**Crop-spraying drone, 20 L**

**Who and why**
- The buyer is a farm-machinery dealer group. It sells to spraying contractors and renegotiates our price every season.
- Contractors treat fields and orchards that are too wet, steep or small for a tractor. They drive to several farms a day.

**The job**
- Electric multirotor that carries 20 L (20 kg) of spray; 52 kg at take-off.
- Flow adjustable up to 14 L/min for field crops and 20 L/min for orchards.
- Droplet size set from the handset, separately from flow.
- Remaining liquid reported in flight to within 0.5 L.
- Senses obstacles ahead and behind, and gives the pilot a picture.

**Limits**
- At most 36 kg with battery and empty tank, for a two-person lift.
- At most 3.2 m long and 3.2 m wide across the turning rotors, for take-off from farm tracks.
- Stowed in a pickup bed: 1.1 × 0.9 × 0.85 m, unfolded by one person without tools.
- Must not start with an arm unlocked.
- Filler opening at least 110 mm, for buckets.

**Power**
- Uses the dealers' standard pack: 52.2 V, 15.5 Ah, 6.6 kg, body 270 × 148 × 200 mm, changed by hand.
- At least 5 minutes' hover at full load, with 20% of the charge left.

**Loads and surroundings**
- Pull-up at 2 g, full.
- Landing at 2 g, full, on one side of the gear.
- Pesticide and fertiliser mist; hosed down daily; stored at −10 to 50 °C.
- Control and video on the licence-free 2.4 and 5.8 GHz bands.

**Business**
- 20,000 aircraft a year.
- Factory cost aim: €2,500 without battery.
- We have an assembly hall, a machine shop, and sheet-metal, welding and paint lines. Suppliers cover castings, forgings, plastics, rubber, composites, springs, electronics and motors.

**Design reasoning**

## What 52 kg asks of each rotor

A loaded hover needs 52 × 9.81 / 4 = 128 N per rotor with four rotors. The 2 g pull-up needs 256 N. Landing on one side puts 2 × 52 × 9.81 / 2 = 510 N on each of two legs.

The fixed battery makes hover power the scarce thing, so disc area comes first. The stowed size then limits it.

| Choice | Taken | Set aside, and why |
|---|---|---|
| Rotors | Four of 1,270 mm | Six: within 3.2 m they can be 1.03 m each, 5.0 m² in all against 5.1 m², for two more motors, controllers and hinges. Eight in coaxial pairs: four more drives over the same area |
| Rotor size | 1,270 mm | 1,570 mm, the most that 3.2 m allows: arms 0.15 to 0.2 m longer, stowed length about 1.2 m |
| Arm fold | Hand-worked hinge with over-centre latch | Powered fold: four more drives for a job done a few times a day |
| Spray | Spinning discs | Pressure nozzles: droplet size changes with flow |
| Tank | Dropped between two side tubes | Slung below: longer legs and a taller stowed aircraft |

Four rotors leave no spare. Losing one brings the aircraft down. Four serve cost and hover time, but the buyer has still to say whether that risk may stand; if not, it takes six rotors or more. To limit the harm, the flight controller cuts the other three within 0.5 s, and keeps the aircraft inside a mapped area clear of people. Before the cut their full thrust, 3 × 300 N, can add 14 m/s sideways to the empty 32 kg aircraft, or at 45° throw it 3 m higher and keep it up half a second longer, so the margin to the area's edge is (speed + 15 m/s) × (1 s + √(2 × (height + 3 m) / g)): 66 m at 10 m/s and 10 m up. Height counts from the lowest ground nearby. The cut is to be tested.

## Rotor drive and hover time

Ideal hover power is 128^1.5 / √(2 × 1.225 × 1.27) = 820 W. At an assumed 70% rotor efficiency that is 1,170 W, or 6.4 N·m at 1,740 rpm. The bought direct-drive motor gives 8 N·m continuously and 16 N·m at peak. The 2 g pull-up takes about 12.9 N·m. No gearbox is needed.

At an assumed 78% for motors, controllers and leads, the four draw about 6.0 kW, or 115 A. Then 0.8 × 15.5 / 115 h = 6.5 minutes.

Two 6002 bearings carry each shaft. A radial fan on the bell pulls air through the motor. Each blade, 605 mm from pivot to tip, folds back along an arm of 600 mm (front) or 655 mm (rear). Neighbouring rotors on one side stand about 1,320 mm apart, which leaves 50 mm between tips.

## A frame that stacks its arms

Two cast end frames lean forward 10.5°, the front one 144 mm higher than the rear. The front arms fold back above the rear arms, which fold forward. Folded, the aircraft measures about 910 × 800 × 740 mm.

Two 20 × 40 × 2 mm side tubes join the frames. In the pull-up, a front rotor bends its tube with 256 N × 680 mm = 174 N·m. Ignoring relief from the masses along the way, the section left at the load cell's insert hole (about 1,770 mm³) sees 98 MPa. 6061-T6 yields near 240 MPa. The frame bolts squeeze turned spacers that stand 0.18 mm proud of the tube, so they don't crush its walls.

The arms are 40 × 36 mm carbon tube. Where one leaves its root fitting, 256 × 599 / 2,160 = 71 MPa. The rear tubes' lower slot sees 256 × 313 / 1,170 = 68 MPa before its corners concentrate it, so the tube's maker has to confirm the strength there.

## Arm hinge and latch

The lift moment at the root is 256 N × 655 mm = 168 N·m. Between the top of the stop face and the lower ear, 47.4 mm apart, it makes 3.5 kN on the 8 mm pin if the latch takes no share. The pin reaches 4.8 mm into that ear, which makes 91 MPa of bearing stress; A380 yields near 160. But the pin, hollow there for its M5 screw, also bends: 3.5 kN × 3.5 mm makes about 290 MPa, and annealed 304 yields near 205. It must become hardened 17-4 PH, or thicker.

The latch resists folding. In the pull-up, a front rotor's 8° tilt pushes its arm toward folding with 256 N × sin 8° × 0.6 m = 21 N·m, and motor torque adds 13. At 70 mm from the pin that takes 490 N, which presses the two 2 mm links lengthwise with 12 MPa. An eccentric catch sleeve sets the clamping force. An inductive switch over the lever's nose tells the flight controller that the latch is hooked.

## Liquid, from tank to disc

The tank's wide top rests on four saddles of two 30 kg load cells, and its foot hangs between the tubes. An M6 screw at each saddle reaches into a welded lug without clamping it, so the scale stays free. The tank can lift 0.5 mm and move 1 mm sideways. Over 30 K, HDPE outgrows the frame by about 0.5 mm a side.

Two pumps feed one side each. At 10 L/min the 43 mm impeller needs 0.167 kg/s × 942 rad/s × (0.0215 m)² = 0.07 N·m, against 0.12 rated. A magnet drives it through a plastic cup, so there is no shaft seal to wear. The 6 mm barbs see 5.9 m/s, about 0.17 bar each.

Two discs hang under the rear motors for field work. Two more sit inboard on the same arms for orchards, behind taps.

The disc motors are the weak link. At 7 L/min, a rated 0.05 N·m holds a 68 mm disc at only about 3,500 rpm. The full 15,000 rpm is available up to about 1.7 L/min.

## Materials and processes at 20,000 a year

This volume pays for dies and moulds, and the cost aim rules out frames machined from solid and laid-up carbon blades.

| Pieces | Material | Process and what it asks |
|---|---|---|
| End frames, leg brackets, root fittings, latch levers, controller cases | Aluminium A380 | Die cast with draft; only holes, lugs and stop faces are machined |
| Motor bases, bells, hubs | A380 | Die cast; bases and bells turned at their seats, hubs drilled and tapped |
| Side tubes, skids, crossbars | 6061-T6 | Sawn, bent, drilled |
| Clamp plates; latch links | 6061-T6; stainless 304 | Stamped |
| Shafts, spacers, bushes | Stainless 303 | Turned |
| Hinge pins | Stainless 304, too weak at 8 mm | Headed, ground |
| Blades, fans, motor seats, trays, tees | PA6-GF30 | Moulded |
| Atomizers, pump wet parts | PP-GF30 | Moulded; resists the chemicals and welds |
| Tank | HDPE | Blow moulded |
| Sump, lugs, spray panel | HDPE | Moulded, so that they weld to the tank |
| Filler cap | PP | Moulded, no side slides |
| Nose; radomes | PC-ABS V0; ASA | Moulded |
| Boards | FR4 | Etched, reflowed, and varnished with their contacts masked |

Bought: carbon tubes, motor stators and magnets, bearings, radars, cameras, radio module, load cells, flow meter, valves, pump and atomizer motors.

## Wires and hoses

Each controller sits on its arm, so only two AWG12 supply wires and light signal leads cross the hinge. They coil inside the tube to give slack. The rear arms' cables run through the side tubes. Spray hoses of 8 mm bore run outside, below the rear arms, and enter the tube only beyond the inner atomizer.

## Building and servicing

1. Fit the side tubes between the end frames, then battery guides and load cells.
2. Add landing gear, then finished arms with their motors and controllers.
3. Fit the nose tray, boards and cover.
4. Lower in the tank unit, drive its four screws, join its leads and hoses, and close the spray board's lid.
5. Fit blades, then battery.

With the battery out and the spray board's lid off, the tank comes out after those four screws, its leads and two hoses. The strainer comes out with the sump's screw cap.

## Check against the brief

The model that follows still lacks the second latch switches, harness guides, stronger hinge pins, longer legs and stronger disc motors. All hold up its release, the disc motors because they size the atomizer's moulds. So do the current limits of the battery connector and the pack, which aren't known yet.

- **20 L, 52 kg:** designed for; volume to be confirmed at first fill.
- **Empty mass, 36 kg:** met, 32 kg.
- **Open size, 3.2 m each way:** met, about 2.73 m wide and 2.59 m long.
- **Stowed size:** met, about 910 × 800 × 740 mm. The folded outer discs hang only about 10 mm above a flat floor. A pickup bed's ribs can reach them, so the legs must grow; the 850 mm limit leaves 110 mm.
- **Hover, 5 min:** met by calculation, 6.5 min.
- **14 and 20 L/min:** to be tested. The meter's 12 L/min rating must hold for each channel.
- **Droplet size separate from flow:** missed at high flow, where disc torque limits speed. Full speed at 7 L/min needs motors of 0.117 kg/s × 1,571 rad/s × (0.034 m)² = 0.21 N·m, about 330 W each, with heavier leads and fuses, a way for their heat to leave the plastic lance, and less flight time.
- **Liquid within 0.5 L:** to be tested in flight.
- **Obstacle sensing, picture:** two radars, a stereo camera and a pilot camera are fitted; performance to be tested.
- **Unfolding by one person:** hand levers, no tools; to be tested.
- **No start with an arm unlocked:** missed in part. The switch can't tell a shut lever from a hooked one standing up to 15° proud, so the pilot must look. Each arm needs a second switch, under the lever's outer end, that must also close before any motor starts. Its seat on the arm and the route of its lead have to be worked out.
- **Filler, 110 mm:** met, 130 mm.
- **Standard pack, changed by hand:** met; it drops into guides and a blade connector.
- **2 g pull-up:** the side tubes hold, at 98 against 240 MPa. The hinge pins miss it until they are changed, and the arms aren't shown until their maker confirms the slots. The cast end frames, their joints to the tubes and blade fatigue are to be tested. So is the 200 A battery connector, which briefly carries about 115 × 2^1.5 = 325 A; the flight controller holds the current, and how long it lasts, to what the connector and the pack's own fuse and cut-off all allow. Those limits have to come from the connector's maker and the dealers: held to 200 A, the pull-up would end at (200 / 115)^(2/3) = 1.45 g.
- **2 g landing:** the rear leg holds at its present length, with about 80 MPa at its socket's mouth against 240 at yield; the longer one must be worked out again. The cast brackets aren't shown; drop test to follow.
- **Mist and wash-down:** to be tested. The nose is vented, and drained by four 5 mm holes; its boards aren't sealed, so they are varnished.
- **Storage temperature:** tank growth fits its play; the rest to be tested.
- **Radio bands:** the bought module covers both, but its 2 × 27 dBm is above Europe's licence-free 20 dBm at 2.4 GHz and 14 dBm at 5.8 GHz. Its output must be capped, antenna gain included, and the range then tested.
- **€2,500:** not costed; that needs suppliers' quotes before release. Four rotors, hand folding, cast frames and moulded blades serve it.

One more miss: fully folded, the rear harnesses bend to about 8 mm radius, where 14 mm is usual. They need a flex test, and a rounded guide at each rear hinge to hold them to 14 mm; its room in the frame has to be worked out.

design.py (build123d, millimetres) builds the pieces and their assembly, and ends with product, the parts list, where each made piece names the folder of its shop programs. Part 1 of 4:

FILE: design.py
"""Folding four-rotor crop sprayer with a 20 L tank. x is the aircraft's right, y its heading, z up."""
import math
from collections import namedtuple

from build123d import *


SIDES = (1, -1)
X, Y, Z = Vector(1, 0, 0), Vector(0, 1, 0), Vector(0, 0, 1)
PITCH = {3: 0.5, 4: 0.7, 5: 0.8, 6: 1.0, 8: 1.25}
CORNER_R, FOOT_R = 1.2, 0.8  # inside corners of mouldings: between walls, and at the feet of bosses
SHUT_OFF = 3  # the lean of a window's edge where the halves of a mould shut on each other

# Frame: two cast end frames that lean forward, and two sloping side tubes
FRAME_LEAN = 10.5
End = namedtuple("End", "place sweep arm twist fold leg foot_y bar_z")
FRONT = End(Pos(0, 323, 487) * Rot(-FRAME_LEAN, 0, 0), sweep=34, arm=600, twist=8, fold=124, leg=(161, 8), foot_y=378, bar_z=277)
REAR = End(Pos(0, -205, 343) * Rot(-FRAME_LEAN, 0, 180), sweep=46, arm=655, twist=-8, fold=136, leg=(172, -19), foot_y=-290, bar_z=171)
ROOT_X, BEAM_W, BEAM_WALL, BEAM_DRAFT = 224, 40, 4.4, 1.3
FORK_HALF, DECK_T, EAR_T = 23, 4, 5
DECK_TOP, EAR_LOW = FORK_HALF + DECK_T, -FORK_HALF - EAR_T
RAIL_X, RAIL_W, RAIL_H, RAIL_WALL, RAIL_R, RAIL_BOLTS = 160, 20, 40, 2, 3, (12, 36)
RAIL_ROOM, SPACER_ROOM = 0.25, 0.07  # a side, between the lugs: they clamp the turned spacers, which stand proud of the tube
RAIL_SPACER, RIVET_NUT_D = (8, 5.3, RAIL_W + 2 * (RAIL_ROOM - SPACER_ROOM)), 6
LUG_L, LUG_HALF, CUTTER_D = 40, 15, 12
LUG_LEAD, EDGE_BREAK = 1.4, 0.4
EAR_SCREW, BRACKET_SCREWS = (217.5, -33), [(139, -5.5), (139, -34.5)]  # the ear screw takes the pull of the hinge pin
TRAY_SCREWS = [(s * 46, y) for s in SIDES for y in (-5.5, -28)]
DECK_SCREWS = [(s * 72, -16) for s in SIDES]
SOCKET_Y, SOCKET_SCREW_X = -20, 34
CABLE_DOOR_X, TIE_X = 106, 152
PLUG_T, PLUG_BORE, ARM_PLUG_X, RAIL_PLUG_DEPTHS, RAIL_CABLE_Z = 8, 9.6, 300, (55, 24), -10

# Arm hinge and its toggle latch: x runs along the arm from the stop face
HINGE_Y, HINGE_D, KNUCKLE_D, KNUCKLE_HALF, SPACER_T = -31, 8, 19, 21.9, 1
STOP_Y = (-18, 22)
SLEEVE_D, SLEEVE_L, ROOT_PLATE, BOND_GAP = 47, 56, 4, 0.1
LATCH = Pos(6, 39) * Rot(0, 0, -9)
LINK_L, LINK_W, LINK_T, LINK_PIN, LATCH_LUG = 75, 10, 2, 4, 6
LINK_EYE = LINK_PIN - 0.03
CATCH, CATCH_D, HANDLE_L, HANDLE_NOSE, LATCH_OPEN, HANDLE_SWING = (-14, -0.6), 8, 90, -29, 27, 134
CATCH_THROW, CATCH_BORE = 0.5, 5.1  # the catch is an eccentric sleeve, turned to set the latch's pull and clamped by its bolt
CATCH_AT = tuple((LATCH * Pos(*CATCH) * Pos(0, -CATCH_THROW)).position)[:2]
SENSOR_AT = tuple((LATCH * Pos(HANDLE_NOSE + 3.5, -2)).position)[:2]  # 0.8 mm over the nose of the shut handle
SENSOR_D, SENSOR_SCREW_X, SENSOR_HOLE, DECK_GROMMET = 6, -7, (167, -11), (3.5, 6.5, DECK_T)

# Arm: x is measured from the rotor's axis
TUBE_D, TUBE_WALL, TUBE_PAST = 40, 2, 47
SEAT_L, SEAT_HALF, SEAT_TOP, SEAT_LOW, SEAT_FLANGE = 70, 27, 42, -32, 4
TONGUE_T, TONGUE_X, CLAMP_EDGE = 7, 10, 6
CLAMP_TOP = TONGUE_T / 2 + 4
SEAT_PEG = 12  # keys the motor seat to the tube
SEAT_BOLTS = [(s * TONGUE_X, t * (TUBE_D / 2 + CLAMP_EDGE)) for s in SIDES for t in SIDES]
MOTOR_SCREWS = [(s * 24, t * 33) for s in SIDES for t in SIDES]
CAP_L, CAP_WALL, CAP_SCREW_X, CAP_TOP = 30, 2.4, 41, 23
ESC_X, ESC_L, ESC_HALF, ESC_Z, ESC_WALL = -200, 124, 29, 40, 2.5
ESC_LUG_X, ESC_LUG_Z, ESC_CLAMP, ESC_WINDOW = 54, 34, (40, -27.5), (24.6, 15)
ESC_BOARD, ESC_BOARD_Z, BOARD_T = (96, 48), 43, 1.6
ESC_HOLES = [(s * 43, t * 19) for s in SIDES for t in SIDES]
Pins = namedtuple("Pins", "at along count pitch hole")
ESC_PADS, PHASE_PINS, BATTERY_PADS = Pins((-27, 0), Y, 2, 8, 2.8), Pins((43, 0), Y, 3, 10, 4.2), Pins((0, -27), X, 4, 10, 4.4)
GUARD_L, BUFFER_X, BUFFER_L = 100, 118, 24

# Motor and rotor: z is measured from the top of the seat
BASE_D, BELL_D, FAN_D, STATOR_D, STATOR_H, STATOR_Z, STATOR_BORE, MAGNET_D = 120, 122, 142, 100, 28, 9, 40, 115
BEARING_D, BEARING_W, BEARING_Z, SHAFT_D, SHAFT_HEAD = 32, 9, (3, 27), 15, 18  # bearing 6002
BASE_H = BEARING_Z[1] + BEARING_W
SKIRT_Z, BELL_Z, BELL_TOP, FAN_TOP, HUB_Z, HUB_TOP = 7, 38, 41, 50, 52, 77
FAN_SCREW_R, HUB_SCREW_R, HUB_BORE = 47, 16, 21
ROTOR_D, PIVOT_X, ROOT_T, ROOT_R, WASHER_T, PLATE_T = 1270, 30, 10, 17, 1, 4
BLADE_Z = HUB_TOP + WASHER_T + ROOT_T / 2
WAVE_WASHER = (24, 13, 1.5)
BLADE_BUSH = (12, 8.2, 2 * WASHER_T + ROOT_T + WAVE_WASHER[2])  # the bolt clamps the bush; a wave washer gives the blade its friction
BLADE_EYE, PLATE_Z = BLADE_BUSH[0] + 0.2, HUB_TOP + BLADE_BUSH[2]
# station, leading edge, trailing edge, thickness, thickness at the edges, pitch angle, rise
BLADE_ROWS = [(4, 16, -16, 4.5, 4.5, 0, 0), (26, 16, -16, 4.8, 4.5, 0, 0), (48, 17, -19, 5.5, 4.6, 3, 0), (85, 25, -40, 5.8, 2.2, 14, 1),
              (130, 32, -60, 5.7, 1, 17, 2), (200, 32, -60, 5.4, 1, 14, 6), (300, 28, -52, 4.6, 1, 11, 13), (400, 23, -43, 3.8, 1, 9, 23),
              (500, 17, -34, 3, 1, 7.5, 35), (565, 10, -28, 2.4, 1, 6.5, 44), (ROTOR_D / 2 - PIVOT_X, -4, -22, 1.8, 1, 6, 50)]
ROOT_RIBS, ROOT_RIB_W, ROOT_RIB_END = (-14, -7.5, 0, 7.5, 14), 2.8, 57

# Atomizers: z is measured from the arm's axis
INNER_ATOMIZER_X, LANCE_TOP, LANCE_LOW, LANCE_D = -390, -33, -172, 47
HEAD_LOW, FUNNEL_LOW, DISC_Z, DISC_D, FEED_X = -181, -194, -206, 68, 30
LANCE_SCREW_Z, LANCE_SEAT, SPINDLE_D, SMALL_MOTOR_SCREW = -166, LANCE_D / 2 - 0.05, 4, 9.5
DISC_SHAFT, DISC_NOSE, DISC_FLAT, DISC_TOP, DISC_FLOOR, DISC_LOW = 7, 6, 2.5, DISC_Z + 10, DISC_Z - 2, DISC_Z - 5
HOSE_D, HOSE_BORE, BARB_D, BARB_BORE, BARB_L, HOSE_BEND, HOSE_Z = 11, 8, 8.3, 6, 12, 30, -42

# Landing gear
SKID_D, SKID_WALL, SKID_BEND, SKID_SPLAY, ARCH_X, ARCH_Z, RAMP = 20, 2, 50, 0.1, 198, 66, 27
BAR_D, BAR_WALL, LEG_SOCKET_D, LEG_SOCKET_L, LEG_BOLTS = 16, 1.5, 28, 62, (34, 52)
TEE_SCREWS = [(-15, 14), (-13, -14), (-36, 0)]

# Nose, in the front frame's coordinates. A facet is its outward direction and a point on it.
NOSE_WALL, NOSE_SEAM, NOSE_STEP_Y, NOSE_STEP_Z, TRAY_HALF, TRAY_LOW, SNOUT_LOW = 2.5, -12, 44, 35, 128, -54, -26
LEVEL = FRONT.place.inverse()
PLUMB = tuple(Z.rotate(Axis.X, FRAME_LEAN))
RADAR_AT, STEREO_AT, ANTENNA_AT = (0, 408, 588), (0, 503, 554), (142, 341, 586)
# the seam's sides: outward direction, a point, and how far the cover and the tray lean in from it
NOSE_RIM = [((1, 0), (181, 0), 0.08, 2.3), ((0.76, 0.65), (180, 85), 0.12, 2.0), ((0.55, 0.83), (147, 124), 0.16, 1.3),
            ((0.4, 0.92), (102, 154), 0.16, 1.0), ((0, 1), (0, 176), 0.16, 1.0)]
SNOUT_RIM = [((0, 1), (0, 222), 0.1, 1.2), ((0.8, 0.6), (44, 222), 0.11, 1.2), ((1, 0.2), (100, 146), 0.05, 1.2)]
WING_RIM = [((1, 0.1), (196, 46), 0.05, 6), ((0.87, 0.5), (194, 62), 0.08, 6)]
NOSE_ROOF = [(PLUMB, tuple((LEVEL * Pos(RADAR_AT)).position)), ((0, -1, 0.1), (0, -36, 34)), ((0.45, -0.16, 0.88), (112, 40, 110)),
             ((0.62, 0.45, 0.64), (145, 111, 60)),
             ((0.33, 0.6, 0.73), (102, 140, 63)), ((0, 0.7, 0.71), (0, 118, 125))]
SNOUT_ROOF = [(PLUMB, tuple((LEVEL * Pos(STEREO_AT)).position)), ((0, 0.78, 0.62), (0, 214, 61)), ((0.62, 0.1, 0.78), (58, 170, 100)),
              ((0, -1, 0), (0, 100, 0))]
WING_ROOF = [((0.6, 0, 0.8), (194, 50, 24)), ((0, 0, 1), (0, 0, 50)), ((0, -1, 0), (0, 40, 0)), ((0, 1, 0.1), (0, 80, 0))]
NOSE_FLOOR = [((0, 0, -1), (0, 0, TRAY_LOW)), ((0.2, 0, -1), (60, 0, TRAY_LOW)), ((0, -1, -0.05), (0, -38, -23))]
SNOUT_FLOOR = [((0, 0, -1), (0, 0, SNOUT_LOW)), ((0, -1, 0), (0, 100, 0))]
COVER_SCREWS, COVER_SEAT_Z = [(s * 112, 120) for s in SIDES], 32
RADAR_D, RADAR_BASE, RADOME_H, RADAR_SCREW_R, STEREO_SCREW_X = 88, 28, 121, 30, 36
REAR_RADAR_D, REAR_RADOME_H, REAR_RADAR_X, REAR_RADAR_DROP = 76, 96, -48, 60
CAMERA_Y, CAMERA_DROP, CAMERA_SCREW_X, WHIP_AT = 190, 19, 12, (120, 72, -44)
GROMMETS = [(x, 7) for x in (-18, 0, 18)]
WEEP_D, WEEP_X, WEEP_HOLES = 5, 26, ((133.5, TRAY_LOW), (204, SNOUT_LOW))  # drain the lowest lines of the nose's and the snout's floors
POWER_BOARD, POWER_AT = (136, 104), (0, 73, -16)
FLIGHT_BOARD, STACK_Y, STANDOFF_L = (136, 70), 90, 35
STACK_HOLES = [(s * 54, t * 29) for s in SIDES for t in SIDES]
POWER_HOLES = [(x, y + STACK_Y - POWER_AT[1]) for x, y in STACK_HOLES]
FLIGHT_Z = POWER_AT[2] + BOARD_T + STANDOFF_L
RADIO_BOARD, RADIO_AT, RADIO_HOLES = (84, 56), (0, 186, -8), [(s * 36, 14) for s in SIDES]
MODULE, MODULE_Y, MODULE_SINK, MODULE_PORT_X = (28, 36, 3.5), -7, (26, 20), 11  # the radio module and its heat sink

# Battery
BATTERY, BATTERY_AT, RUNNER_W, RUNNER_Z, GUIDE_Y, GUIDE_TOP, GUIDE_SCREW_Y = (270, 148, 200), (0, 200, 356), 92, (420, 540), 181, 558, (150, 212)

# Tank and spray system
TANK_BAR = 0.05  # vented: the head of a full tank
TANK_WALL, TANK_R, TANK_FRONT, CROWN = 3, 12, 112, 0.02
TANK_TOP = [((CROWN, 1, 0), (0, 120, 500)), ((CROWN, 0.6, 0.8), (0, 104, 554)), ((CROWN, -0.02, 1), (0, 0, 561)),
            ((CROWN, -0.55, 0.83), (0, -250, 530)), ((CROWN, -1, 0), (0, -252, 470)),
            ((CROWN, -0.4, -0.9), (0, -250, 415)), ((CROWN, 0.27, -1), (0, -150, 395)), ((1, 0, 0.05), (176, 0, 470)),
            ((0.65, 0, 0.76), (150, 0, 545)), ((0.8, 0.6, 0), (150, 108, 500)),
            ((0.75, -0.66, 0), (168, -185, 470)), ((0.5, -0.45, 0.74), (140, -205, 526)), ((0.55, -0.5, -0.67), (140, -200, 418))]
TANK_FOOT = [((CROWN, 1, 0), (0, TANK_FRONT, 300)), ((1, 0, -0.04), (134, 0, 420)), ((CROWN, -1, -0.1), (0, -150, 380)),
             ((CROWN, -0.8, -0.6), (0, -62, 225)), ((CROWN, 0.95, -0.3), (0, TANK_FRONT, 235)),
             ((0.68, 0, -0.73), (130, 0, 255)), ((0.7, -0.62, -0.35), (128, -50, 300)), ((CROWN, 0, -1), (0, 0, 160)), ((0, -0.2, 1), (0, 0, 490))]
# recesses in the tank's sides: outline in y and z, x of the floor, lean of the walls
TANK_DENTS = [([(-148, 340, 22), (14, 340, 22), (14, 514, 22), (-148, 498, 22)], 163, 20),
              ([(-290, 360, 16), (-179, 360, 16), (-222, 440, 16), (-290, 446, 16)], 92, 2)]
FILLER_Y, FILLER_D, FILLER_TOP, CAP_SKIRT, SQUEEZED = -127, 136, 582, 20, 2.7
BAYONET_DROP, BAYONET_OUT, NECK_LUG, CAP_LUG, CAP_TURN = 10, 3, 48, 20, 70
SUMP_Y, OUTLET_D, OUTLET_Z, SUMP_LOW, PUMP_X, PUMP_Z, SPIGOT_D, SPIGOT_L = 50, 36, 138, 82, 26, 112, 24, 12
SADDLES, CELL_Y, CELL_SCREW = [(45, 462), (-105, 422)], -30, 14
SADDLE_W, POCKET_X, POCKET_R, POCKET_DRAFT = 14, 143, 4, 2
# A screw through each saddle reaches into a lug on the tank. It holds the tank to the scale, not to the frame, and doesn't clamp it.
TANK_SCREW_D, TANK_SCREW_DROP, TANK_LUG_W, TANK_LUG_EYE, TANK_LUG_PLAY = 6, 10, 15, (7, 9), 1
VOLUTE_H, VOLUTE_PORT, VOLUTE_BARB, PUMP_SCREW_R = 30, (0, 22), 41, 30
PANEL_Y, PANEL_LOW, BOX, BOX_Z, METER_Z, METER_PORT_X, PORT_Y = 112.5, 214, (150, 62, 22), 320, 244, 18, 20
SPRAY_BOARD, SPRAY_HOLES, LID_SCREW_X, METER_SCREWS = (140, 52), [(s * 42, 8) for s in SIDES], 79, [(s * 39, -20) for s in SIDES]
SPRAY_SOCKETS = dict(left_pump=56, left_valve=36, level=18, meter=0, main=-18, right_valve=-36, right_pump=-56)


def outline(corners, z=0.0, inset=0.0):
    """A closed wire at height z through counter-clockwise corners (x, y) or (x, y, radius), moved inward by inset."""
    ends = []
    for before, here, after in zip(corners[-1:] + corners[:-1], corners, corners[1:] + corners[:1]):
        p = Vector(*here[:2], z)
        a, b = (p - Vector(*before[:2], z)).normalized(), (Vector(*after[:2], z) - p).normalized()
        turn = math.atan2(a.cross(b).Z, a.dot(b))
        p += Z.cross(a + b) * (inset / (1 + a.dot(b)))
        r = max(here[2] - inset * math.copysign(1, turn), 0.4) if len(here) > 2 and here[2] else 0
        back = r * math.tan(abs(turn) / 2)
        ends.append((p - a * back, p + (b - a).normalized() * (math.hypot(r, back) - r), p + b * back) if r else (p,))
    edges = []
    for here, after in zip(ends, ends[1:] + ends[:1]):
        edges += [Edge.make_three_point_arc(*here)] if len(here) > 1 else []
        edges.append(Edge.make_line(here[-1], after[0]))
    return Wire(edges)


def rect(w, h, r=0, at=(0, 0)):
    return [(at[0] + s * w / 2, at[1] + t * h / 2, r) for s, t in ((-1, -1), (1, -1), (1, 1), (-1, 1))]


def across_x(corners):
    """The same corners on the other side of x = 0, still counter-clockwise."""
    return [(-c[0], *c[1:]) for c in corners[::-1]]


def across_y(corners):
    return [(c[0], -c[1], *c[2:]) for c in corners[::-1]]


def ring_of(count, radius, start=0):
    return [(radius * math.cos(a), radius * math.sin(a)) for a in (math.radians(start + 360 * k / count) for k in range(count))]


def around(count, solid, start=0):
    return [Rot(0, 0, start + 360 * k / count) * solid for k in range(count)]


def pad(corners, z0, z1, draft=1.0, inset=0.0):
    """An extrusion of the outline that narrows from z0 to z1 by the draft angle."""
    if not draft:
        return Solid.extrude(Face(outline(corners, z0, inset)), Z * (z1 - z0))
    return Solid.make_loft([outline(corners, z0, inset), outline(corners, z1, inset + abs(z1 - z0) * math.tan(math.radians(draft)))], ruled=True)


def pads(corners, half, draft=1.5):
    """The extrusion to both sides of a parting at z = 0."""
    return [pad(corners, 0, s * half, draft) for s in SIDES]


def boss(d, z0, z1, at=(0, 0), draft=1.0):
    """A round boss or core pin, d across at z0, that narrows toward z1."""
    plane, h = Plane((*at, z0), x_dir=X, z_dir=Z * (z1 - z0)), abs(z1 - z0)
    return Solid.make_cone(d / 2, d / 2 - h * math.tan(math.radians(draft)), h, plane) if draft else Solid.make_cylinder(d / 2, h, plane)


def disc(d, z0, z1, at=(0, 0)):
    return boss(d, z0, z1, at, 0)


def rod(d, a, b, draft=0.0):
    return facing(a, Vector(b) - Vector(a)) * boss(d, 0, (Vector(b) - Vector(a)).length, draft=draft)


def block(x, y, z):
    return Solid.make_box(abs(x[1] - x[0]), abs(y[1] - y[0]), abs(z[1] - z[0]), Plane((min(x), min(y), min(z))))


def revolved(profile):
    """The profile (radius, z) or (radius, z, corner radius) revolved about z."""
    return Solid.revolve(Plane.XZ * Face(outline(profile)), 360, Axis.Z)


def ring(outer, inner, z0, z1):
    return revolved([(inner / 2, z0), (outer / 2, z0), (outer / 2, z1), (inner / 2, z1)])


def faceted(facets, inset=0.0, radius=0.0):
    """The body inside the facets and their mirror images, made smaller by inset; its edges have the radius less the inset."""
    body = block((-900, 900), (-900, 900), (-900, 900))
    for way, point in facets:
        for s in SIDES if way[0] else (1,):
            out = Vector(s * way[0], *way[1:]).normalized()
            body = body.split(Plane(Vector(s * point[0], *point[1:]) - out * (radius or inset), z_dir=out), Keep.BOTTOM)
    return offset(body, radius - inset, mode=Mode.PRIVATE).solid() if radius else body


def rounded(pocket, mouth, radius=CORNER_R):
    """A pocket's tool with all edges rounded but those of its mouth, at that height."""
    return pocket.fillet(radius, [e for e in corner_edges(pocket) if any(abs((e @ t).Z - mouth) > 0.01 for t in (0, 0.5, 1))])


def corner_edges(solid):
    """The edges at which two faces meet at an angle."""
    normals = {}
    for face in solid.faces():
        for edge in face.edges():
            normals.setdefault(edge, []).append(face.normal_at(edge @ 0.5))
    return [edge for edge, pair in normals.items() if pair[0].get_angle(pair[-1]) > 10]


def blended(combine, radius, *bodies):
    """The bodies fused or cut, with a radius where they meet."""
    whole = combine(*bodies)
    return whole.fillet(radius, new_edges(*bodies, combined=whole).sort_by(Axis((0, 0, 0), (1, 3, 9))))


def cove(d, z, out, up, radius=CORNER_R):
    """The radius between a floor at z and a round wall, d across: out is 1 round a boss and -1 in a bore, up is the way that the wall rises."""
    r, sunk = d / 2, 0.3
    high, lean = radius + 0.1, math.tan(math.radians(3))
    corners = [(-sunk, -sunk), (high, -sunk), (high, 0), (0, 0, radius), (-high * lean, high), (-sunk, high)]
    return revolved([(r + out * a, z + up * b, *rest) for a, b, *rest in corners])


def bent_tube(points, radius, d, bore):
    """A tube along straights between the points, with a bend of the radius at each."""
    points = [Vector(p) for p in points]
    edges, last = [], points[0]
    for before, p, after in zip(points, points[1:], points[2:]):
        a, b = (p - before).normalized(), (after - p).normalized()
        back = radius * math.tan(math.radians(a.get_angle(b)) / 2)
        edges += [Edge.make_line(last, p - a * back), Edge.make_tangent_arc(p - a * back, a, p + b * back)]
        last = p + b * back
    start = Plane(points[0], z_dir=points[1] - points[0])
    return Solid.sweep(Face(Wire.make_circle(d / 2, start), [Wire.make_circle(bore / 2, start)]), Wire([*edges, Edge.make_line(last, points[-1])]))


def facing(point, way):
    return Plane(Vector(point), z_dir=Vector(way)).location


def spot(place, *point):
    return (place * Pos(*point)).position


def heading(place, way):
    return spot(place, *way) - place.position


def cut(*tools):
    add(list(tools), mode=Mode.SUBTRACT)


def drilled(at, along, d, depth):
    return dict(at=tuple(at), along=tuple(along), d=d, depth=depth)


def reamed(at, along, d, depth):
    return dict(drilled(at, along, round(d - 0.2, 1), depth), ream=d)


def tapped(at, along, d, depth, fine=None):
    pitch = fine or PITCH[d]
    return dict(drilled(at, along, round(d - pitch, 1), depth + 2 * pitch), tap=d, tap_depth=depth, **({"pitch": fine} if fine else {}))


def drill(holes):
    """Cuts the holes of a table, each with the drill's point."""
    tools = []
    for h in holes:
        r, deep = h.get("ream", h["d"]) / 2, h["depth"]
        mouth = [(h["tap"] / 2, -1), (h["tap"] / 2, h["tap_depth"]), (r, h["tap_depth"])] if "tap" in h else [(r, -1)]
        tools.append(facing(h["at"], h["along"]) * revolved([(0, -1), *mouth, (r, deep), (0, deep + 0.6 * r)]))
    cut(*tools)


# ---- Frame ----

def hinge_place(end):
    return Pos(ROOT_X, 0) * Rot(0, 0, end.sweep)


def corner(end, x, y, *radius):
    """A point of the right-hand hinge in its end frame's plan."""
    return (*tuple(spot(hinge_place(end), x, y))[:2], *radius)


def ear_corners(end):
    """The ear that carries the hinge pin and the latch's catch."""
    return [corner(end, 4, HINGE_Y - 17, 9), corner(end, 15, HINGE_Y + 2, 9), corner(end, 3, STOP_Y[0] + 6, 8), corner(end, 3, 49, 8), corner(end, -25, 49, 8)]


RAIL_ENDS = spot(REAR.place, 0, -BEAM_W - 0.5, 1), spot(FRONT.place, 0, -BEAM_W - 0.5, 3)
RAIL_WAY, RAIL_L = (RAIL_ENDS[1] - RAIL_ENDS[0]).normalized(), (RAIL_ENDS[1] - RAIL_ENDS[0]).length
RAIL_SLOPE = RAIL_WAY.get_angle(Y)
RAIL = Pos(RAIL_ENDS[0]) * Rot(RAIL_SLOPE, 0, 0)
RAIL_STATIONS = [*RAIL_BOLTS, *(RAIL_L - s for s in RAIL_BOLTS)]
RAIL_PLUG_Y = (RAIL_L - RAIL_PLUG_DEPTHS[0], RAIL_PLUG_DEPTHS[1])


def station(y):
    """How far along the side tube its middle passes y."""
    return (y - RAIL_ENDS[0].Y) / RAIL_WAY.Y


def rail_holes():
    across = [reamed((RAIL_W / 2, s, 0), -X, RAIL_SPACER[0] - 0.03, RAIL_W + 1) for s in RAIL_STATIONS]
    across += [drilled((RAIL_W / 2, station(y), 0), -X, RIVET_NUT_D, RAIL_W + 1) for y in GUIDE_SCREW_Y]
    return across + [drilled((0, station(CELL_Y) + s * CELL_SCREW, RAIL_H / 2), -Z, RIVET_NUT_D, 4) for s in SIDES]


def make_rivet_nut():
    """As set in the side tube's wall, without its flush rim"""
    r = RIVET_NUT_D / 2
    with BuildPart() as insert:
        add(revolved([(2, -10), (r, -10), (r, -RAIL_WALL - 1.4), (r + 0.8, -RAIL_WALL - 0.8), (r + 0.8, -RAIL_WALL), (r, -RAIL_WALL), (r, 0),
                      (2.3, 0), (2.3, -3.5), (2, -3.5)]))
    return insert.part


def make_side_tube():
    with BuildPart() as tube:
        with BuildSketch(Plane.XZ.offset(RAIL_H)):
            RectangleRounded(RAIL_W, RAIL_H, RAIL_R)
            offset(amount=-RAIL_WALL, mode=Mode.SUBTRACT)
        extrude(amount=-RAIL_L - 2 * RAIL_H)
        mitre = Y.rotate(Axis.X, -RAIL_SLOPE - FRAME_LEAN)
        split(bisect_by=Plane((0, 0, 0), z_dir=mitre))
        split(bisect_by=Plane((0, RAIL_L, 0), z_dir=-mitre))
        drill(rail_holes())
    return tube.part


RAIL_PLUG = (RAIL_W - 2 * RAIL_WALL + 0.4, RAIL_H - 2 * RAIL_WALL + 0.4)


def make_side_tube_plug():
    with BuildPart() as plug:
        with BuildSketch():
            RectangleRounded(*RAIL_PLUG, 1.2)
            with Locations((0, RAIL_CABLE_Z)):
                Circle(PLUG_BORE / 2, mode=Mode.SUBTRACT)
        extrude(amount=PLUG_T)
    return plug.part


def screw_boss(x, y, d=9.2):
    """A boss down the whole depth of the channel. One that stands at a wall runs into it with flat flanks."""
    near = min(-y, BEAM_W + y)
    if near > d / 2 + BEAM_WALL:
        return boss(d, FORK_HALF, -FORK_HALF, (x, y))
    half = [(d / 2, -d / 2, d / 2 - 0.1), (d / 2, near - 1.5)]
    return Pos(x, y) * Rot(0, 0, 0 if near == -y else 180) * pad(half + across_x(half), FORK_HALF, -FORK_HALF)


def end_frame_casting(end):
    """A channel, open below, with a hinge ear at each end and two lugs for each side tube."""
    half = [(ROOT_X - 2, -BEAM_W, 3), corner(end, -12, STOP_Y[0] - 3, 6), corner(end, 1.4, STOP_Y[0], 2), corner(end, 1.4, STOP_Y[1], 2),
            (ROOT_X - STOP_Y[1] / math.sin(math.radians(end.sweep)), 0, 4)]
    walls = half + across_x(half)
    half = [(ROOT_X, -BEAM_W), *ear_corners(end), (RAIL_X + 12, 0, 4)]
    flank = [(LUG_HALF + 1.4, -BEAM_W - LUG_L, 2), (LUG_HALF + 1.4, -BEAM_W - 3.5), (LUG_HALF + 7.9, 3 - BEAM_W)]
    with BuildPart() as frame:
        add(pad(walls, FORK_HALF, -FORK_HALF, BEAM_DRAFT))
        cut(pad(walls, FORK_HALF, -FORK_HALF - 1, -BEAM_DRAFT, BEAM_WALL))
        door = hinge_place(end) * pad(rect(16, 28, at=(-2, 1)), -FORK_HALF - 1, 15, 2)
        cut(door, door.mirror(Plane.YZ))
        add(pad(half + across_x(half), FORK_HALF, DECK_TOP, 3))
        for s in SIDES:
            lugs = [(s * RAIL_X + x, *rest) for x, *rest in flank + across_x(flank)]
            slot = rect(RAIL_W - 2.8, 60, 5, (s * RAIL_X, -BEAM_W - 25))
            add([pad(lugs, FORK_HALF, -FORK_HALF, BEAM_DRAFT), pad(lugs, FORK_HALF, DECK_TOP, 3)])
            cut(pad(slot, FORK_HALF, -FORK_HALF - 1, -BEAM_DRAFT), pad(slot, FORK_HALF, DECK_TOP + 1, -3))
            add([screw_boss(s * x, y) for x, y in BRACKET_SCREWS])
            ear = (s * EAR_SCREW[0], EAR_SCREW[1])
            add(boss(13.4, FORK_HALF, -FORK_HALF, ear))
            cut(boss(7, DECK_TOP, 0, ear, 1.5), boss(4.5, -FORK_HALF, -6, ear, 1.5))
            if end is REAR:
                add(pad(rect(5, BEAM_W - 4, at=(s * (BRACKET_SCREWS[0][0] + 1), -BEAM_W / 2)), FORK_HALF, 1 - FORK_HALF))
        if end is FRONT:
            add([screw_boss(*p) for p in TRAY_SCREWS])
            add([boss(8.5, FORK_HALF, FORK_HALF - 5, p, 3) for p in DECK_SCREWS + [(s * SOCKET_SCREW_X, SOCKET_Y) for s in SIDES]])
            cut(*[pad(rect(44, 14, at=(s * CABLE_DOOR_X, -2)), -FORK_HALF - 1, 12, 3) for s in SIDES])
    return frame.part


def end_frame_passes(end):
    """The milled faces, as paths of the cutter's middle with their floors: stop faces, and both sides of each lug."""
    stop = [corner(end, CUTTER_D / 2, y) for y in (STOP_Y[0] - 8, STOP_Y[1] + 8)]
    return [([(s * x, y) for x, y in stop], FORK_HALF) for s in SIDES] + [(path, DECK_TOP + 0.5) for path in lug_paths()]


def lug_paths():
    """The cutter comes in at 45 degrees, which breaks the lugs' ends and leads the side tube in."""
    r, run = CUTTER_D / 2, 5
    slot, outer, tip = RAIL_W / 2 + RAIL_ROOM - r, LUG_HALF + r, LUG_LEAD - BEAM_W - LUG_L - r * math.tan(math.radians(45 / 2))
    inside = [(-slot - run, tip - run), (-slot, tip), (-slot, 0.5 - BEAM_W)]
    paths = [inside + across_x(inside)] + [[(s * (outer - run), tip - run), (s * outer, tip), (s * outer, -BEAM_W - r - 0.3)] for s in SIDES]
    return [[(s * RAIL_X + x, y) for x, y in path] for s in SIDES for path in paths]


def end_frame_holes(end):
    """Holes from above, from below and across the lugs."""
    plain = ((corner(end, *CATCH_AT), CATCH_BORE), (corner(end, *SENSOR_AT), SENSOR_D + 0.2), (SENSOR_HOLE, DECK_GROMMET[1]))
    above = [reamed((s * x, y, DECK_TOP), -Z, HINGE_D, DECK_T + 1) for s in SIDES for x, y in [corner(end, 0, HINGE_Y)]]
    above += [drilled((s * x, y, DECK_TOP), -Z, d, DECK_T + 1) for s in SIDES for (x, y), d in plain]
    above += [tapped((s * x, y, DECK_TOP), -Z, 3, DECK_T + 1.5) for s in SIDES for x, y in [corner(end, SENSOR_AT[0] + SENSOR_SCREW_X, SENSOR_AT[1])]]
    below = [(s * x, y) for s in SIDES for x, y in BRACKET_SCREWS]
    if end is FRONT:
        above += [tapped((*p, DECK_TOP), -Z, 4, 11) for p in DECK_SCREWS + [(s * SOCKET_SCREW_X, SOCKET_Y) for s in SIDES]]
        above += [drilled((s * TIE_X, 8 * t - BEAM_W / 2, DECK_TOP), -Z, 4.5, DECK_T + 1) for s in SIDES for t in SIDES]
        below += TRAY_SCREWS
    bolts = [spot(end.place.inverse() * RAIL, 0, s, 0) for s in (RAIL_STATIONS[2:] if end is FRONT else RAIL_STATIONS[:2])]
    below = [tapped((*p, -FORK_HALF), Z, 4, 11) for p in below] + [tapped((s * EAR_SCREW[0], EAR_SCREW[1], -FORK_HALF), Z, 6, 21) for s in SIDES]
    return above, below, [drilled((s * (RAIL_X + LUG_HALF), p.Y, p.Z), X * -s, 5.2, 2 * LUG_HALF + 1) for s in SIDES for p in bolts]


def edge_break(a, b, z, way):
    """The room of the chamfer mill as it follows the cutter from a to b on the face at z."""
    along, wide = Vector(b) - Vector(a), CUTTER_D + 2 * (EDGE_BREAK + 1)
    with BuildPart(mode=Mode.PRIVATE) as room:
        with BuildSketch(Plane((Vector(a) + Vector(b)) / 2 + Z * (z - way), x_dir=along, z_dir=Z * way)):
            SlotCenterToCenter(along.length, wide)
        extrude(amount=2, taper=45)
    return room.part


def end_frame(end):
    casting = end_frame_casting(end)
    with BuildPart() as frame:
        add(casting)
        for path, floor in end_frame_passes(end):
            with BuildSketch(Plane.XY.offset(floor)):
                for a, b in zip(path, path[1:]):
                    SlotCenterPoint((Vector(a) + Vector(b)) / 2, b, CUTTER_D)
            extrude(amount=-60, mode=Mode.SUBTRACT)
        for path in lug_paths():
            cut(*[edge_break(a, b, z, way) for a, b in zip(path, path[1:]) for z, way in ((DECK_TOP, -1), (-FORK_HALF, 1))])
        drill(sum(end_frame_holes(end), []))
    return frame.part


def make_front_frame():
    return end_frame(FRONT)


def make_rear_frame():
    return end_frame(REAR)


# ---- Landing gear ----

def leg_line(end, side=1):
    """The top of a leg, and the way down it to the bend of its foot."""
    top = spot(end.place, 0, end.leg[1], EAR_LOW) + X * (side * end.leg[0])
    dy, dz = end.foot_y - top.Y, top.Z - SKID_BEND - SKID_D / 2
    rake = math.atan2(dy, dz) + math.copysign(math.asin(SKID_BEND / math.hypot(dy, dz)), dy)
    flat = math.sqrt(1 - SKID_SPLAY ** 2)
    return top, Vector(side * SKID_SPLAY, flat * math.sin(rake), -flat * math.cos(rake))


def leg_place(end, side):
    top, way = leg_line(end, side)
    return Plane(top, x_dir=way.cross(heading(FRONT.place, Y)), z_dir=way).location


def leg_at(end, side, z):
    top, way = leg_line(end, side)
    return top + way * ((z - top.Z) / way.Z)


def skid_points(side):
    halves = []
    for end in (FRONT, REAR):
        (top, way), ahead = leg_line(end, side), math.copysign(1, end.foot_y)
        under = Vector(0, -ahead * math.sin(math.radians(RAMP)), -math.cos(math.radians(RAMP)))
        ramp = Vector(0, end.foot_y, SKID_BEND + SKID_D / 2) + under * SKID_BEND
        arch = Vector(side * ARCH_X, ramp.Y - ahead * (ARCH_Z - ramp.Z) / math.tan(math.radians(RAMP)), ARCH_Z)
        halves.append([top + way * 4, top + way * ((ramp - top).dot(under) / way.dot(under)), arch])
    return halves[0] + halves[1][::-1]


def skid_holes(side):
    return [drilled(spot(leg_place(end, side), SKID_D / 2, 0, z), heading(leg_place(end, side), -X), 4.2, SKID_D + 1) for end in (FRONT, REAR) for z in LEG_BOLTS]


def skid(side):
    with BuildPart() as tube:
        add(bent_tube(skid_points(side), SKID_BEND, SKID_D, SKID_D - 2 * SKID_WALL))
        drill(skid_holes(side))
    return tube.part


def make_right_skid():
    return skid(1)


def make_left_skid():
    return skid(-1)


def bracket_plate(end, side):
    """Where the end frame lies for a leg bracket, whose z runs down the leg, and which of its ends the bracket closes."""
    return leg_place(end, side).inverse() * end.place, side if end is FRONT else -side


def leg_bracket_casting(end, side):
    """The hinge's lower ear, with the leg's socket and four gussets."""
    frame, hand = bracket_plate(end, side)
    corners = [(TRAY_HALF + 3, -BEAM_W, 3), (ROOT_X, -BEAM_W), *ear_corners(end)[:-1], corner(end, -25, 49),
               (TRAY_HALF + 3, 30 if end is FRONT else 2, 3)]
    corners = corners if hand > 0 else across_x(corners)
    slide = Z * (EAR_T / -heading(frame, Z).Z)
    gussets = [Solid.make_loft([outline(rect(*a, 1), -16), outline(rect(*b, 0.8), z)], ruled=True) for a, b,
               z in (((5.5, 34), (3, 24), LEG_SOCKET_L - 2), ((66, 5), (24, 3), 26))]
    with BuildPart() as bracket:
        add([boss(LEG_SOCKET_D + 0.6, -16, LEG_SOCKET_L), *gussets])
        split(bisect_by=Plane(frame * Pos(0, 0, EAR_LOW + 1)), keep=Keep.BOTTOM)
        add(Solid.make_loft([frame * outline(corners, -FORK_HALF), Pos(slide) * frame * outline(corners, -FORK_HALF, 0.12)], ruled=True))
        cut(boss(SKID_D - 0.8, LEG_SOCKET_L, -20))
    return bracket.part


def leg_bracket_holes(end, side):
    frame, hand = bracket_plate(end, side)
    down, on_top = heading(frame, -Z), lambda p: spot(frame, hand * p[0], p[1], -FORK_HALF)
    holes = [dict(drilled((0, 0, LEG_SOCKET_L), -Z, SKID_D - 0.5, LEG_SOCKET_L + 14), ream=SKID_D + 0.03),
             reamed(on_top(corner(end, 0, HINGE_Y)), down, HINGE_D, EAR_T + 1),
             drilled(on_top(corner(end, *CATCH_AT)), down, CATCH_BORE, EAR_T + 1), drilled(on_top(EAR_SCREW), down, 6.1, EAR_T + 1)]
    return holes + [drilled(on_top(p), down, 4.5, EAR_T + 1) for p in BRACKET_SCREWS] + [drilled((LEG_SOCKET_D / 2, 0, z), -X, 4.2, LEG_SOCKET_D + 1) for z in LEG_BOLTS]


def leg_bracket(end, side):
    casting = leg_bracket_casting(end, side)
    with BuildPart() as bracket:
        add(casting)
        drill(leg_bracket_holes(end, side))
    return bracket.part


def make_front_right_bracket():
    return leg_bracket(FRONT, 1)


def make_front_left_bracket():
    return leg_bracket(FRONT, -1)


def make_rear_right_bracket():
    return leg_bracket(REAR, 1)


def make_rear_left_bracket():
    return leg_bracket(REAR, -1)


def bar_half(end):
    return leg_at(end, 1, end.bar_z).X - SKID_D / 2 - 2


def bar_holes(end):
    return [drilled((s * (leg_at(end, 1, end.bar_z).X + TEE_SCREWS[2][0]), 0, BAR_D / 2), -Z, 3.2, BAR_D + 1) for s in SIDES]


def crossbar(end):
    with BuildPart() as bar:
        with BuildSketch(Plane.YZ):
            Circle(BAR_D / 2)
            Circle(BAR_D / 2 - BAR_WALL, mode=Mode.SUBTRACT)
        extrude(amount=bar_half(end), both=True)
        drill(bar_holes(end))
    return bar.part


def make_front_crossbar():
    return crossbar(FRONT)


def make_rear_crossbar():
    return crossbar(REAR)


SPLAY = Rot(0, 0, math.degrees(math.asin(SKID_SPLAY)))


def tee_half(up, hole, seats):
    """Half a tee on the side `up` of z = 0: the crossbar comes from -x, the leg runs near y."""
    with BuildPart() as tee:
        add(SPLAY * (rod(SKID_D + 6, (0, -25, 0), (0, 25, 0)) & pad(rect(40, 46), up * 0.2, up * 20)))
        add(rod(BAR_D + 6, (-50, 0, 0), (0, 0, 0)) & pad(rect(88, 40), up * 0.2, up * 20))
        add(pad([(-32, -9), (-11, -22), (-5, -22), (-7, 21), (-14, 21), (-32, 9)], up * 0.2, up * 3.2))
        add([boss(7, up * 0.2, up * h, p) for p, h in zip(TEE_SCREWS, seats)])
        cut(SPLAY * rod(SKID_D, (0, -30, 0), (0, 30, 0)), rod(BAR_D, (-50, 0, 0), (0, 0, 0)))
        cut(*[boss(hole, 0, up * 20, p, -0.6) for p in TEE_SCREWS])
    return tee.part


def make_tee_cap():
    return tee_half(1, 3.2, (8, 8, 11.5))


def make_tee_body():
    return tee_half(-1, 2.2, (9, 9, 14.5))


def clamp_half(bore):
    """Two of these close round a tube along x and grip a tongue below it."""
    y = bore / 2 + CLAMP_EDGE
    with BuildPart() as clamp:
        add(rod(bore + 6, (-20, 0, 0), (20, 0, 0)) & pad(rect(32, 80), TONGUE_T / 2, 30))
        add(pad(rect(31, 2 * y + 10, 4), TONGUE_T / 2, CLAMP_TOP))
        add([boss(7.5, CLAMP_TOP - 1, CLAMP_TOP + 5, (-TONGUE_X, s * y)) for s in SIDES])
        cut(rod(bore, (-20, 0, 0), (20, 0, 0)))
        cut(*[boss(d, 0, CLAMP_TOP + 6, (x, s * y), -0.6) for s in SIDES for x, d in ((TONGUE_X, 3.8), (-TONGUE_X, 2.7))])
    return clamp.part


def make_bar_clamp():
    return clamp_half(BAR_D)


def make_atomizer_clamp():
    return clamp_half(TUBE_D)


def tongue(bore, low, hole):
    """The tab by which a unit hangs in a clamp on a tube along x."""
    z = -bore / 2 - CLAMP_EDGE
    return block((-15, 15), (-TONGUE_T / 2, TONGUE_T / 2), (low, z + 5)).cut(*[rod(hole, (s * TONGUE_X, -5, z), (s * TONGUE_X, 5, z)) for s in SIDES])


# ---- Arm hinge and latch ----

def root_casting():
    lug = tuple(LATCH.position)[:2]
    with BuildPart() as root:
        add(rod(SLEEVE_D, (0, 0, 0), (SLEEVE_L, 0, 0)))
        cut(*[block((-1, 4), (-30, 30), (s * KNUCKLE_HALF, s * 30)) for s in SIDES])
        add([p & block((0, 9), (-50, 50), (-30, 30)) for p in pads([(-5, HINGE_Y), (5, HINGE_Y), (5, STOP_Y[1], 2), (-5, STOP_Y[1])], KNUCKLE_HALF)])
        add([boss(KNUCKLE_D, 0, s * KNUCKLE_HALF, (0, HINGE_Y), 1.5) for s in SIDES] + [block((-2, 2), (HINGE_Y - KNUCKLE_D / 2, HINGE_Y), (-2.5, 2.5))])
        add(pads([(3, HINGE_Y - 7.5), (44, -17), (41, -13), (13, -28, 12), (1, HINGE_Y + 3)], 19))
        add(pads([(1, 18), (34, 18), (lug[0] + 3, lug[1] + 3), (1, lug[1])], LATCH_LUG / 2, 3))
        add([boss(LINK_W + 0.4, 0, s * LATCH_LUG / 2, lug, 3) for s in SIDES])
        cut(rod(TUBE_D - 0.4, (SLEEVE_L, 0, 0), (ROOT_PLATE, 0, 0), 1.3), rod(30, (ROOT_PLATE + 1, 0, 0), (-1, 0, 0), 4))
        cut(*[boss(7, s * KNUCKLE_HALF, 0, (0, HINGE_Y), 2) for s in SIDES])
    return root.part


def root_holes():
    return [reamed((0, HINGE_Y, KNUCKLE_HALF), -Z, HINGE_D, 2 * KNUCKLE_HALF + 1),
            reamed(LATCH.position + Z * LATCH_LUG / 2, -Z, LINK_PIN + 0.03, LATCH_LUG + 1)]


def make_root_fitting():
    casting = root_casting()
    with BuildPart() as root:
        add(casting)
        cut(rod(TUBE_D + 2 * BOND_GAP, (SLEEVE_L, 0, 0), (ROOT_PLATE, 0, 0)))
        drill(root_holes())
    return root.part


HINGE_PIN_L = DECK_TOP - EAR_LOW - 0.2
HINGE_PIN = [(0, -HINGE_PIN_L), (HINGE_D / 2 - 0.3, -HINGE_PIN_L), (HINGE_D / 2 - 0.02, -HINGE_PIN_L + 0.6), (HINGE_D / 2 - 0.02, 0), (7, 0),
             (7, 2.4), (6.4, 3), (0, 3)]
HINGE_PIN_HOLE = [tapped((0, 0, -HINGE_PIN_L), Z, 5, 13)]


def make_hinge_pin():
    with BuildPart() as pin:
        add(revolved(HINGE_PIN))
        drill(HINGE_PIN_HOLE)
    return pin.part


def washer(outer, bore, thick):
    with BuildPart() as piece:
        with BuildSketch():
            Circle(outer / 2)
            Circle(bore / 2, mode=Mode.SUBTRACT)
        extrude(amount=thick)
    return piece.part


def make_frame_spacer():
    return washer(*RAIL_SPACER)


def make_hinge_spacer():
    return washer(17, HINGE_D + 0.2, SPACER_T)


def make_latch_link():
    with BuildPart() as link:
        with BuildSketch():
            SlotCenterToCenter(LINK_L, LINK_W)
            with GridLocations(LINK_L, 0, 2, 1):
                Circle(LINK_EYE / 2, mode=Mode.SUBTRACT)
        extrude(amount=LINK_T)
    return link.part


HANDLE_RIM, HANDLE_HEEL = -5, -12
HANDLE_SIDE = [(HANDLE_NOSE, -17, 2), (24, -17, 10), (54, -9, 10), (HANDLE_L, -9, 3)]
HANDLE_CHEEK = 0.45  # the walls are this much thicker at the pin, where the links locate the handle under its sensor
HANDLE_HOLE = [reamed((LINK_L, 9, 0), -Y, LINK_PIN + 0.03, 19)]

def handle_hollows():
    """The step over the nose, the slot for the catch, and the channel for the links."""
    horn, floor, top = CATCH[0] - CATCH_D / 2 + 0.17, CATCH[1] - CATCH_D / 2 - 0.1, 2
    back, lean = horn + CATCH_D + 1.6, lambda angle: (top - floor) * math.tan(math.radians(angle))
    slot = Plane.XZ.location * pad([(horn, floor), (back, floor), (back + lean(SHUT_OFF), top), (horn - lean(2), top)], -20, 20, 0)
    half = [(-12.4, -11, 4), (-5, -11, 2), (0, -17, 5), HANDLE_SIDE[1], *[(x, y + HANDLE_CHEEK, r) for x, y, r in HANDLE_SIDE[2:]]]
    return pad(rect(28, 40, at=(-20, 0)), 0.9, 9, -SHUT_OFF), slot, pad(half + across_y(half), HANDLE_HEEL - 0.5, 5.5, 2, 2.6)


def handle_casting():
    """A channel over the links, whose nose hooks behind the catch."""
    heel = [outline(rect(41, 34, 2, (-6.5, 0)), HANDLE_RIM), outline(rect(25, 33.4, 2, (-5, 0)), HANDLE_HEEL)]
    with BuildPart() as handle:
        add([pad(HANDLE_SIDE + across_y(HANDLE_SIDE), HANDLE_RIM, 8, 1.5), Solid.make_loft(heel, ruled=True)])
        cut(*handle_hollows())
    return handle.part


def make_latch_handle():
    casting = handle_casting()
    with BuildPart() as handle:
        add(casting)
        drill(HANDLE_HOLE)
    return handle.part


CATCH_HOLES = [hole for s in SIDES for hole in (drilled((0, -CATCH_THROW, s * FORK_HALF), Z * -s, CATCH_BORE, FORK_HALF + 0.5),
                                                drilled((0, CATCH_D / 2, s * (FORK_HALF - 3.5)), -Y, 2.5, 3.5))]


def make_catch_sleeve():
    """The two side holes take a pin spanner."""
    with BuildPart() as sleeve:
        add(disc(CATCH_D, -FORK_HALF, FORK_HALF))
        for hole in CATCH_HOLES:
            drill([hole])
    return sleeve.part


def make_latch_sensor():
    with BuildPart() as sensor:
        add([disc(SENSOR_D, -9.2, 0), pad(rect(18, 10, 3, (-4, 0)), 0, 6, 0)])
        cut(disc(3.2, 0, 6, (SENSOR_SCREW_X, 0)))
    return sensor.part


# ---- Arm ----

def arm_tube(end):
    """Cured carbon tube along x, from its root to just past the rotor's axis at x = 0."""
    with BuildPart() as tube:
        with BuildSketch(Plane.YZ.offset(ROOT_PLATE - end.arm)):
            Circle(TUBE_D / 2)
            Circle(TUBE_D / 2 - TUBE_WALL, mode=Mode.SUBTRACT)
        extrude(amount=end.arm - ROOT_PLATE + TUBE_PAST)
        cut(pad(rect(64, 22, 8, (ESC_X - 24, 0)), 0, 30, 0), disc(3.2, 0, 30, (CAP_SCREW_X, 0)), rod(SEAT_PEG, (0, -30, 0), (0, 30, 0)))
        if end is REAR:
            cut(pad(rect(56, 22, 8, (INNER_ATOMIZER_X + 97, 0)), -30, 0, 0), pad(rect(40, 22, 8, (TUBE_PAST, 0)), -30, 0, 0))
    return tube.part


def make_front_arm_tube():
    return arm_tube(FRONT)


def make_rear_arm_tube():
    return arm_tube(REAR)


def make_arm_buffer():
    return washer(TUBE_D + 4, TUBE_D, BUFFER_L)


ARM_PLUG = (TUBE_D - 2 * TUBE_WALL + 0.4, PLUG_BORE, PLUG_T)


def make_arm_plug():
    """Grips the arm's harness; the slack for folding lies between it and the root."""
    return washer(*ARM_PLUG)


def make_arm_guard():
    """Half a sleeve between controller and motor seat, with four sunk panels."""
    with BuildPart() as guard:
        add(rod(TUBE_D + 4.6, (-GUARD_L, 0, 0), (GUARD_L, 0, 0)) & pad(rect(GUARD_L, 60), 0.1, 30))
        core = rod(TUBE_D + 3.2, (-GUARD_L, 0, 0), (GUARD_L, 0, 0))
        cut(*[pad(rect(34, 8, 2, (s * 22, t * 13)), 30, 5) - core for s in SIDES for t in SIDES])
        cut(rod(TUBE_D + 0.1, (-GUARD_L, 0, 0), (GUARD_L, 0, 0)))
    return guard.part


SEAT_SIDE = [(SEAT_L / 2 - 7, SEAT_LOW, 4), (SEAT_L / 2, SEAT_LOW + 9, 4), (SEAT_L / 2, SEAT_TOP + 9)]
SEAT_PLAN, SEAT_HOLE = SEAT_SIDE + across_x(SEAT_SIDE), 4.8


def make_motor_seat():
    """One of two like halves: x along the arm, y up, z out from the joint. Two ribs part it into three pockets."""
    under, floor, rib_x, rib_t = SEAT_TOP - SEAT_FLANGE, SEAT_HALF - 3, 20, 1.9
    room = pad([c[:2] for c in SEAT_PLAN], 0, floor, 1, 3) & pad(rect(100, 100, at=(0, under + 0.15 - 50)), 0, SEAT_HALF, 0.6)
    pockets = room.cut(*[pad(rect(rib_t, 100, at=(s * rib_x, 0)), 0, SEAT_HALF, -0.6) for s in SIDES]).solids()
    with BuildPart() as seat:
        add(pad(SEAT_PLAN, 0.2, SEAT_HALF))
        chamfer(seat.faces().sort_by(Axis.Z)[-1].edges(), 2)
        cut(block((-50, 50), (under + 1, 60), (0, 40)))
        flange = [(0.2, SEAT_L + 0.1, SEAT_FLANGE - 0.15), (floor, SEAT_L - 0.7, SEAT_FLANGE + 0.1), (40, SEAT_L - 8, SEAT_FLANGE - 0.08)]
        add(Solid.make_loft([outline(rect(w, t, at=(0, SEAT_TOP - t / 2)), z) for z, w, t in flange], ruled=True))
        fillet(seat.edges().sort_by_distance((0, under, SEAT_HALF))[0], CORNER_R)
        cut(*[rounded(pocket, 0) for pocket in pockets])
        cut(*[rod(5.5, (x, under - 1, z), (x, SEAT_TOP, z)) for x, z in MOTOR_SCREWS if z > 0])
        add([boss(9.6, SEAT_HALF - 2, TONGUE_T / 2 if y < 0 else 0.2, (x, y), 0.6) for x, y in SEAT_BOLTS])
        cut(rod(TUBE_D, (-50, 0, 0), (50, 0, 0)), pad(rect(31.2, 12, at=(0, SEAT_LOW)), 0, TONGUE_T / 2, SHUT_OFF), rod(20, (0, under - 2, 0), (0, 50, 0)))
        add([boss(SEAT_PEG + 0.1, SEAT_HALF - 2, TUBE_D / 2 - TUBE_WALL - 0.8), cove(SEAT_PEG + 0.1, floor, 1, -1)])
        add([Pos(x, y) * cove(9.6, floor, 1, -1, FOOT_R) for x, y in SEAT_BOLTS if y > 0])
        cut(boss(SEAT_PEG - 5.5, TUBE_D / 2 - TUBE_WALL - 1, floor))
        cut(*[boss(SEAT_HOLE, SEAT_HALF, 0, p, 0.6) for p in SEAT_BOLTS])
        cut(*[pad(rect(2.5, 52, 1, (s * 17, 6)), SEAT_HALF, SEAT_HALF - 0.8, 5) for s in SIDES])
    return seat.part


def end_cap_pin():
    """The screw's way: clear through the skin, and a pilot in the lug that reaches into the tube."""
    z = CAP_SCREW_X - SEAT_L / 2
    return rod(3.2, (0, TUBE_D / 2 - 1, z), (0, 60, z)).fuse(rod(2.3, (0, 10, z), (0, TUBE_D / 2, z)))


def end_cap_hull(wall=0.0):
    """The cap's outside, or with a wall the room inside it."""
    rim, tip = rect(52, CAP_TOP - SEAT_LOW, 7, (0, (CAP_TOP + SEAT_LOW) / 2)), rect(42, 38, 7, (0, CAP_TOP - 20))
    floor = [tuple(p + (q - p) * (1 - wall / CAP_L) for p, q in zip(a, b)) for a, b in zip(rim, tip)]
    return Solid.make_loft([outline(rim, 0, wall), outline(floor, CAP_L - wall, wall)], ruled=True)


def make_end_cap():
    """Closes the arm: z runs out along it, y up. The slot below drains it and passes the hose."""
    z = CAP_SCREW_X - SEAT_L / 2
    with BuildPart() as cap:
        add(end_cap_hull())
        room = end_cap_hull(CAP_WALL)
        cut(room.fillet(CORNER_R, room.faces().sort_by(Axis.Z)[-1].edges()))
        add(pad([(-4, TUBE_D / 2), (4, TUBE_D / 2), (4, CAP_TOP + 0.05), (-4, CAP_TOP + 0.05)], 0, z + 4, 0.6))
        add(pad(rect(6, 7.4, 1, (0, TUBE_D / 2 - TUBE_WALL - 3.9)), CAP_L - 1.5, z - 3.5, 0.6))
        cut(pad(rect(22, 26, at=(0, -27)), -1, CAP_L - 7, 2), end_cap_pin())
    return cap.part


def tray_section(wall):
    return Plane.YZ.location * pad([(ESC_Z + 9, -9), (ESC_Z + 9, ESC_HALF), (8, ESC_HALF, 20), (-23, 14.5, 14), (-24.5, -9)], -ESC_L, ESC_L, 0, wall)


def make_controller_tray():
    """One of two like halves that clamp the arm and carry the controller: x along the arm, y up, z out."""
    with BuildPart() as tray:
        add(tray_section(0) & pad(rect(ESC_L, 120), 0.2, 40))
        cut(tray_section(ESC_WALL) & pad(rect(ESC_L, 120), -1, 40, 1, ESC_WALL),
            Pos(0, ESC_Z, 0) * Rot(1, 0, 0) * block((-70, 70), (0, 20), (-5, 40)))
        add([boss(8, 0.2, h, (s * ESC_CLAMP[0], ESC_CLAMP[1])) for s, h in ((1, 5), (-1, 9))])
        add([pad(rect(6, 5, at=(s * ESC_CLAMP[0], ESC_CLAMP[1] + 3)), 0.2, 4) for s in SIDES])
        cut(rod(TUBE_D, (-70, 0, 0), (70, 0, 0)), pad(rect(140, ESC_WINDOW[0], at=(0, ESC_Z)), 0, ESC_WINDOW[1], SHUT_OFF))
        cut(*[disc(d, 0, 10, (s * ESC_CLAMP[0], ESC_CLAMP[1])) for s, d in ((1, 3.2), (-1, 2.3))])
        with BuildSketch(Plane.XY.offset(ESC_HALF)):
            with Locations((0, 24)), GridLocations(8.5, 0, 10, 1):
                RectangleRounded(4.5, 20, 1.5)
            with Locations(*[(s * ESC_LUG_X, ESC_LUG_Z) for s in SIDES]):
                Circle(1.7)
        extrude(amount=-ESC_WALL, mode=Mode.SUBTRACT)
    return tray.part


LENS_X, CASE_TOP = -54, 48


def controller_casting():
    inner = ESC_HALF - ESC_WALL
    with BuildPart() as case:
        add(pad(rect(ESC_L, 2 * ESC_HALF, 5), ESC_Z, CASE_TOP, 2))
        cut(pad(rect(ESC_L - 6, ESC_BOARD[1] + 3, 3), ESC_Z, ESC_BOARD_Z + 2.2, 5))
        add(pad(rect(THERMAL_PAD[0] + 1, THERMAL_PAD[1] + 1, 3, (THERMAL_PAD_X, 0)), ESC_BOARD_Z + 2.5, ESC_BOARD_Z + 1, 5))
        for s in SIDES:
            for t in SIDES:
                lug = rect(9, 7, 1, (s * ESC_LUG_X, t * (inner - 3.5)))
                add([pad(lug, ESC_Z, ESC_LUG_Z - 4, 0.5), pad(lug, ESC_Z, ESC_BOARD_Z + 3, -3)])
        add([boss(8, ESC_BOARD_Z + 3, z, p, 3) for p in ESC_HOLES for z in (ESC_BOARD_Z, 55)])
        add([Solid.make_loft([outline(rect(2.6, 54, 0.8, (x, 0)), CASE_TOP - 1), outline(rect(1.5, 44, 0.6, (x, 0)), 57)], ruled=True)
             for x in range(-33, 34, 6)])
        cut(boss(6, CASE_TOP, ESC_Z, (LENS_X, 0), 4))
    return case.part


def controller_holes():
    return [tapped((*p, ESC_BOARD_Z), Z, 3, 7.5) for p in ESC_HOLES] + [tapped((s * ESC_LUG_X, t * (ESC_HALF - ESC_WALL), ESC_LUG_Z), Y * -t, 3, 8.5)
        for s in SIDES for t in SIDES]


def make_controller_case():
    casting = controller_casting()
    with BuildPart() as case:
        add(casting)
        drill(controller_holes())
    return case.part


def make_lamp_lens():
    """Its light pipe ends in a prism beside the LED, on the controller board's underside."""
    prism = ESC_BOARD_Z - BOARD_T - 3 - CASE_TOP
    with BuildPart() as lens:
        add(pad(rect(11, 28, 3), 0, 7, 5))
        cut(pad(rect(11, 28, 3), 0, 5.2, 5, 1.8))
        add(boss(4, 6, prism - 3, draft=0.6))
        split(bisect_by=Plane((0, 0, prism), z_dir=(1, 0, 1)))
    return lens.part


THERMAL_PAD, THERMAL_PAD_X, TERMINAL_H = (46, 44), 14, 5
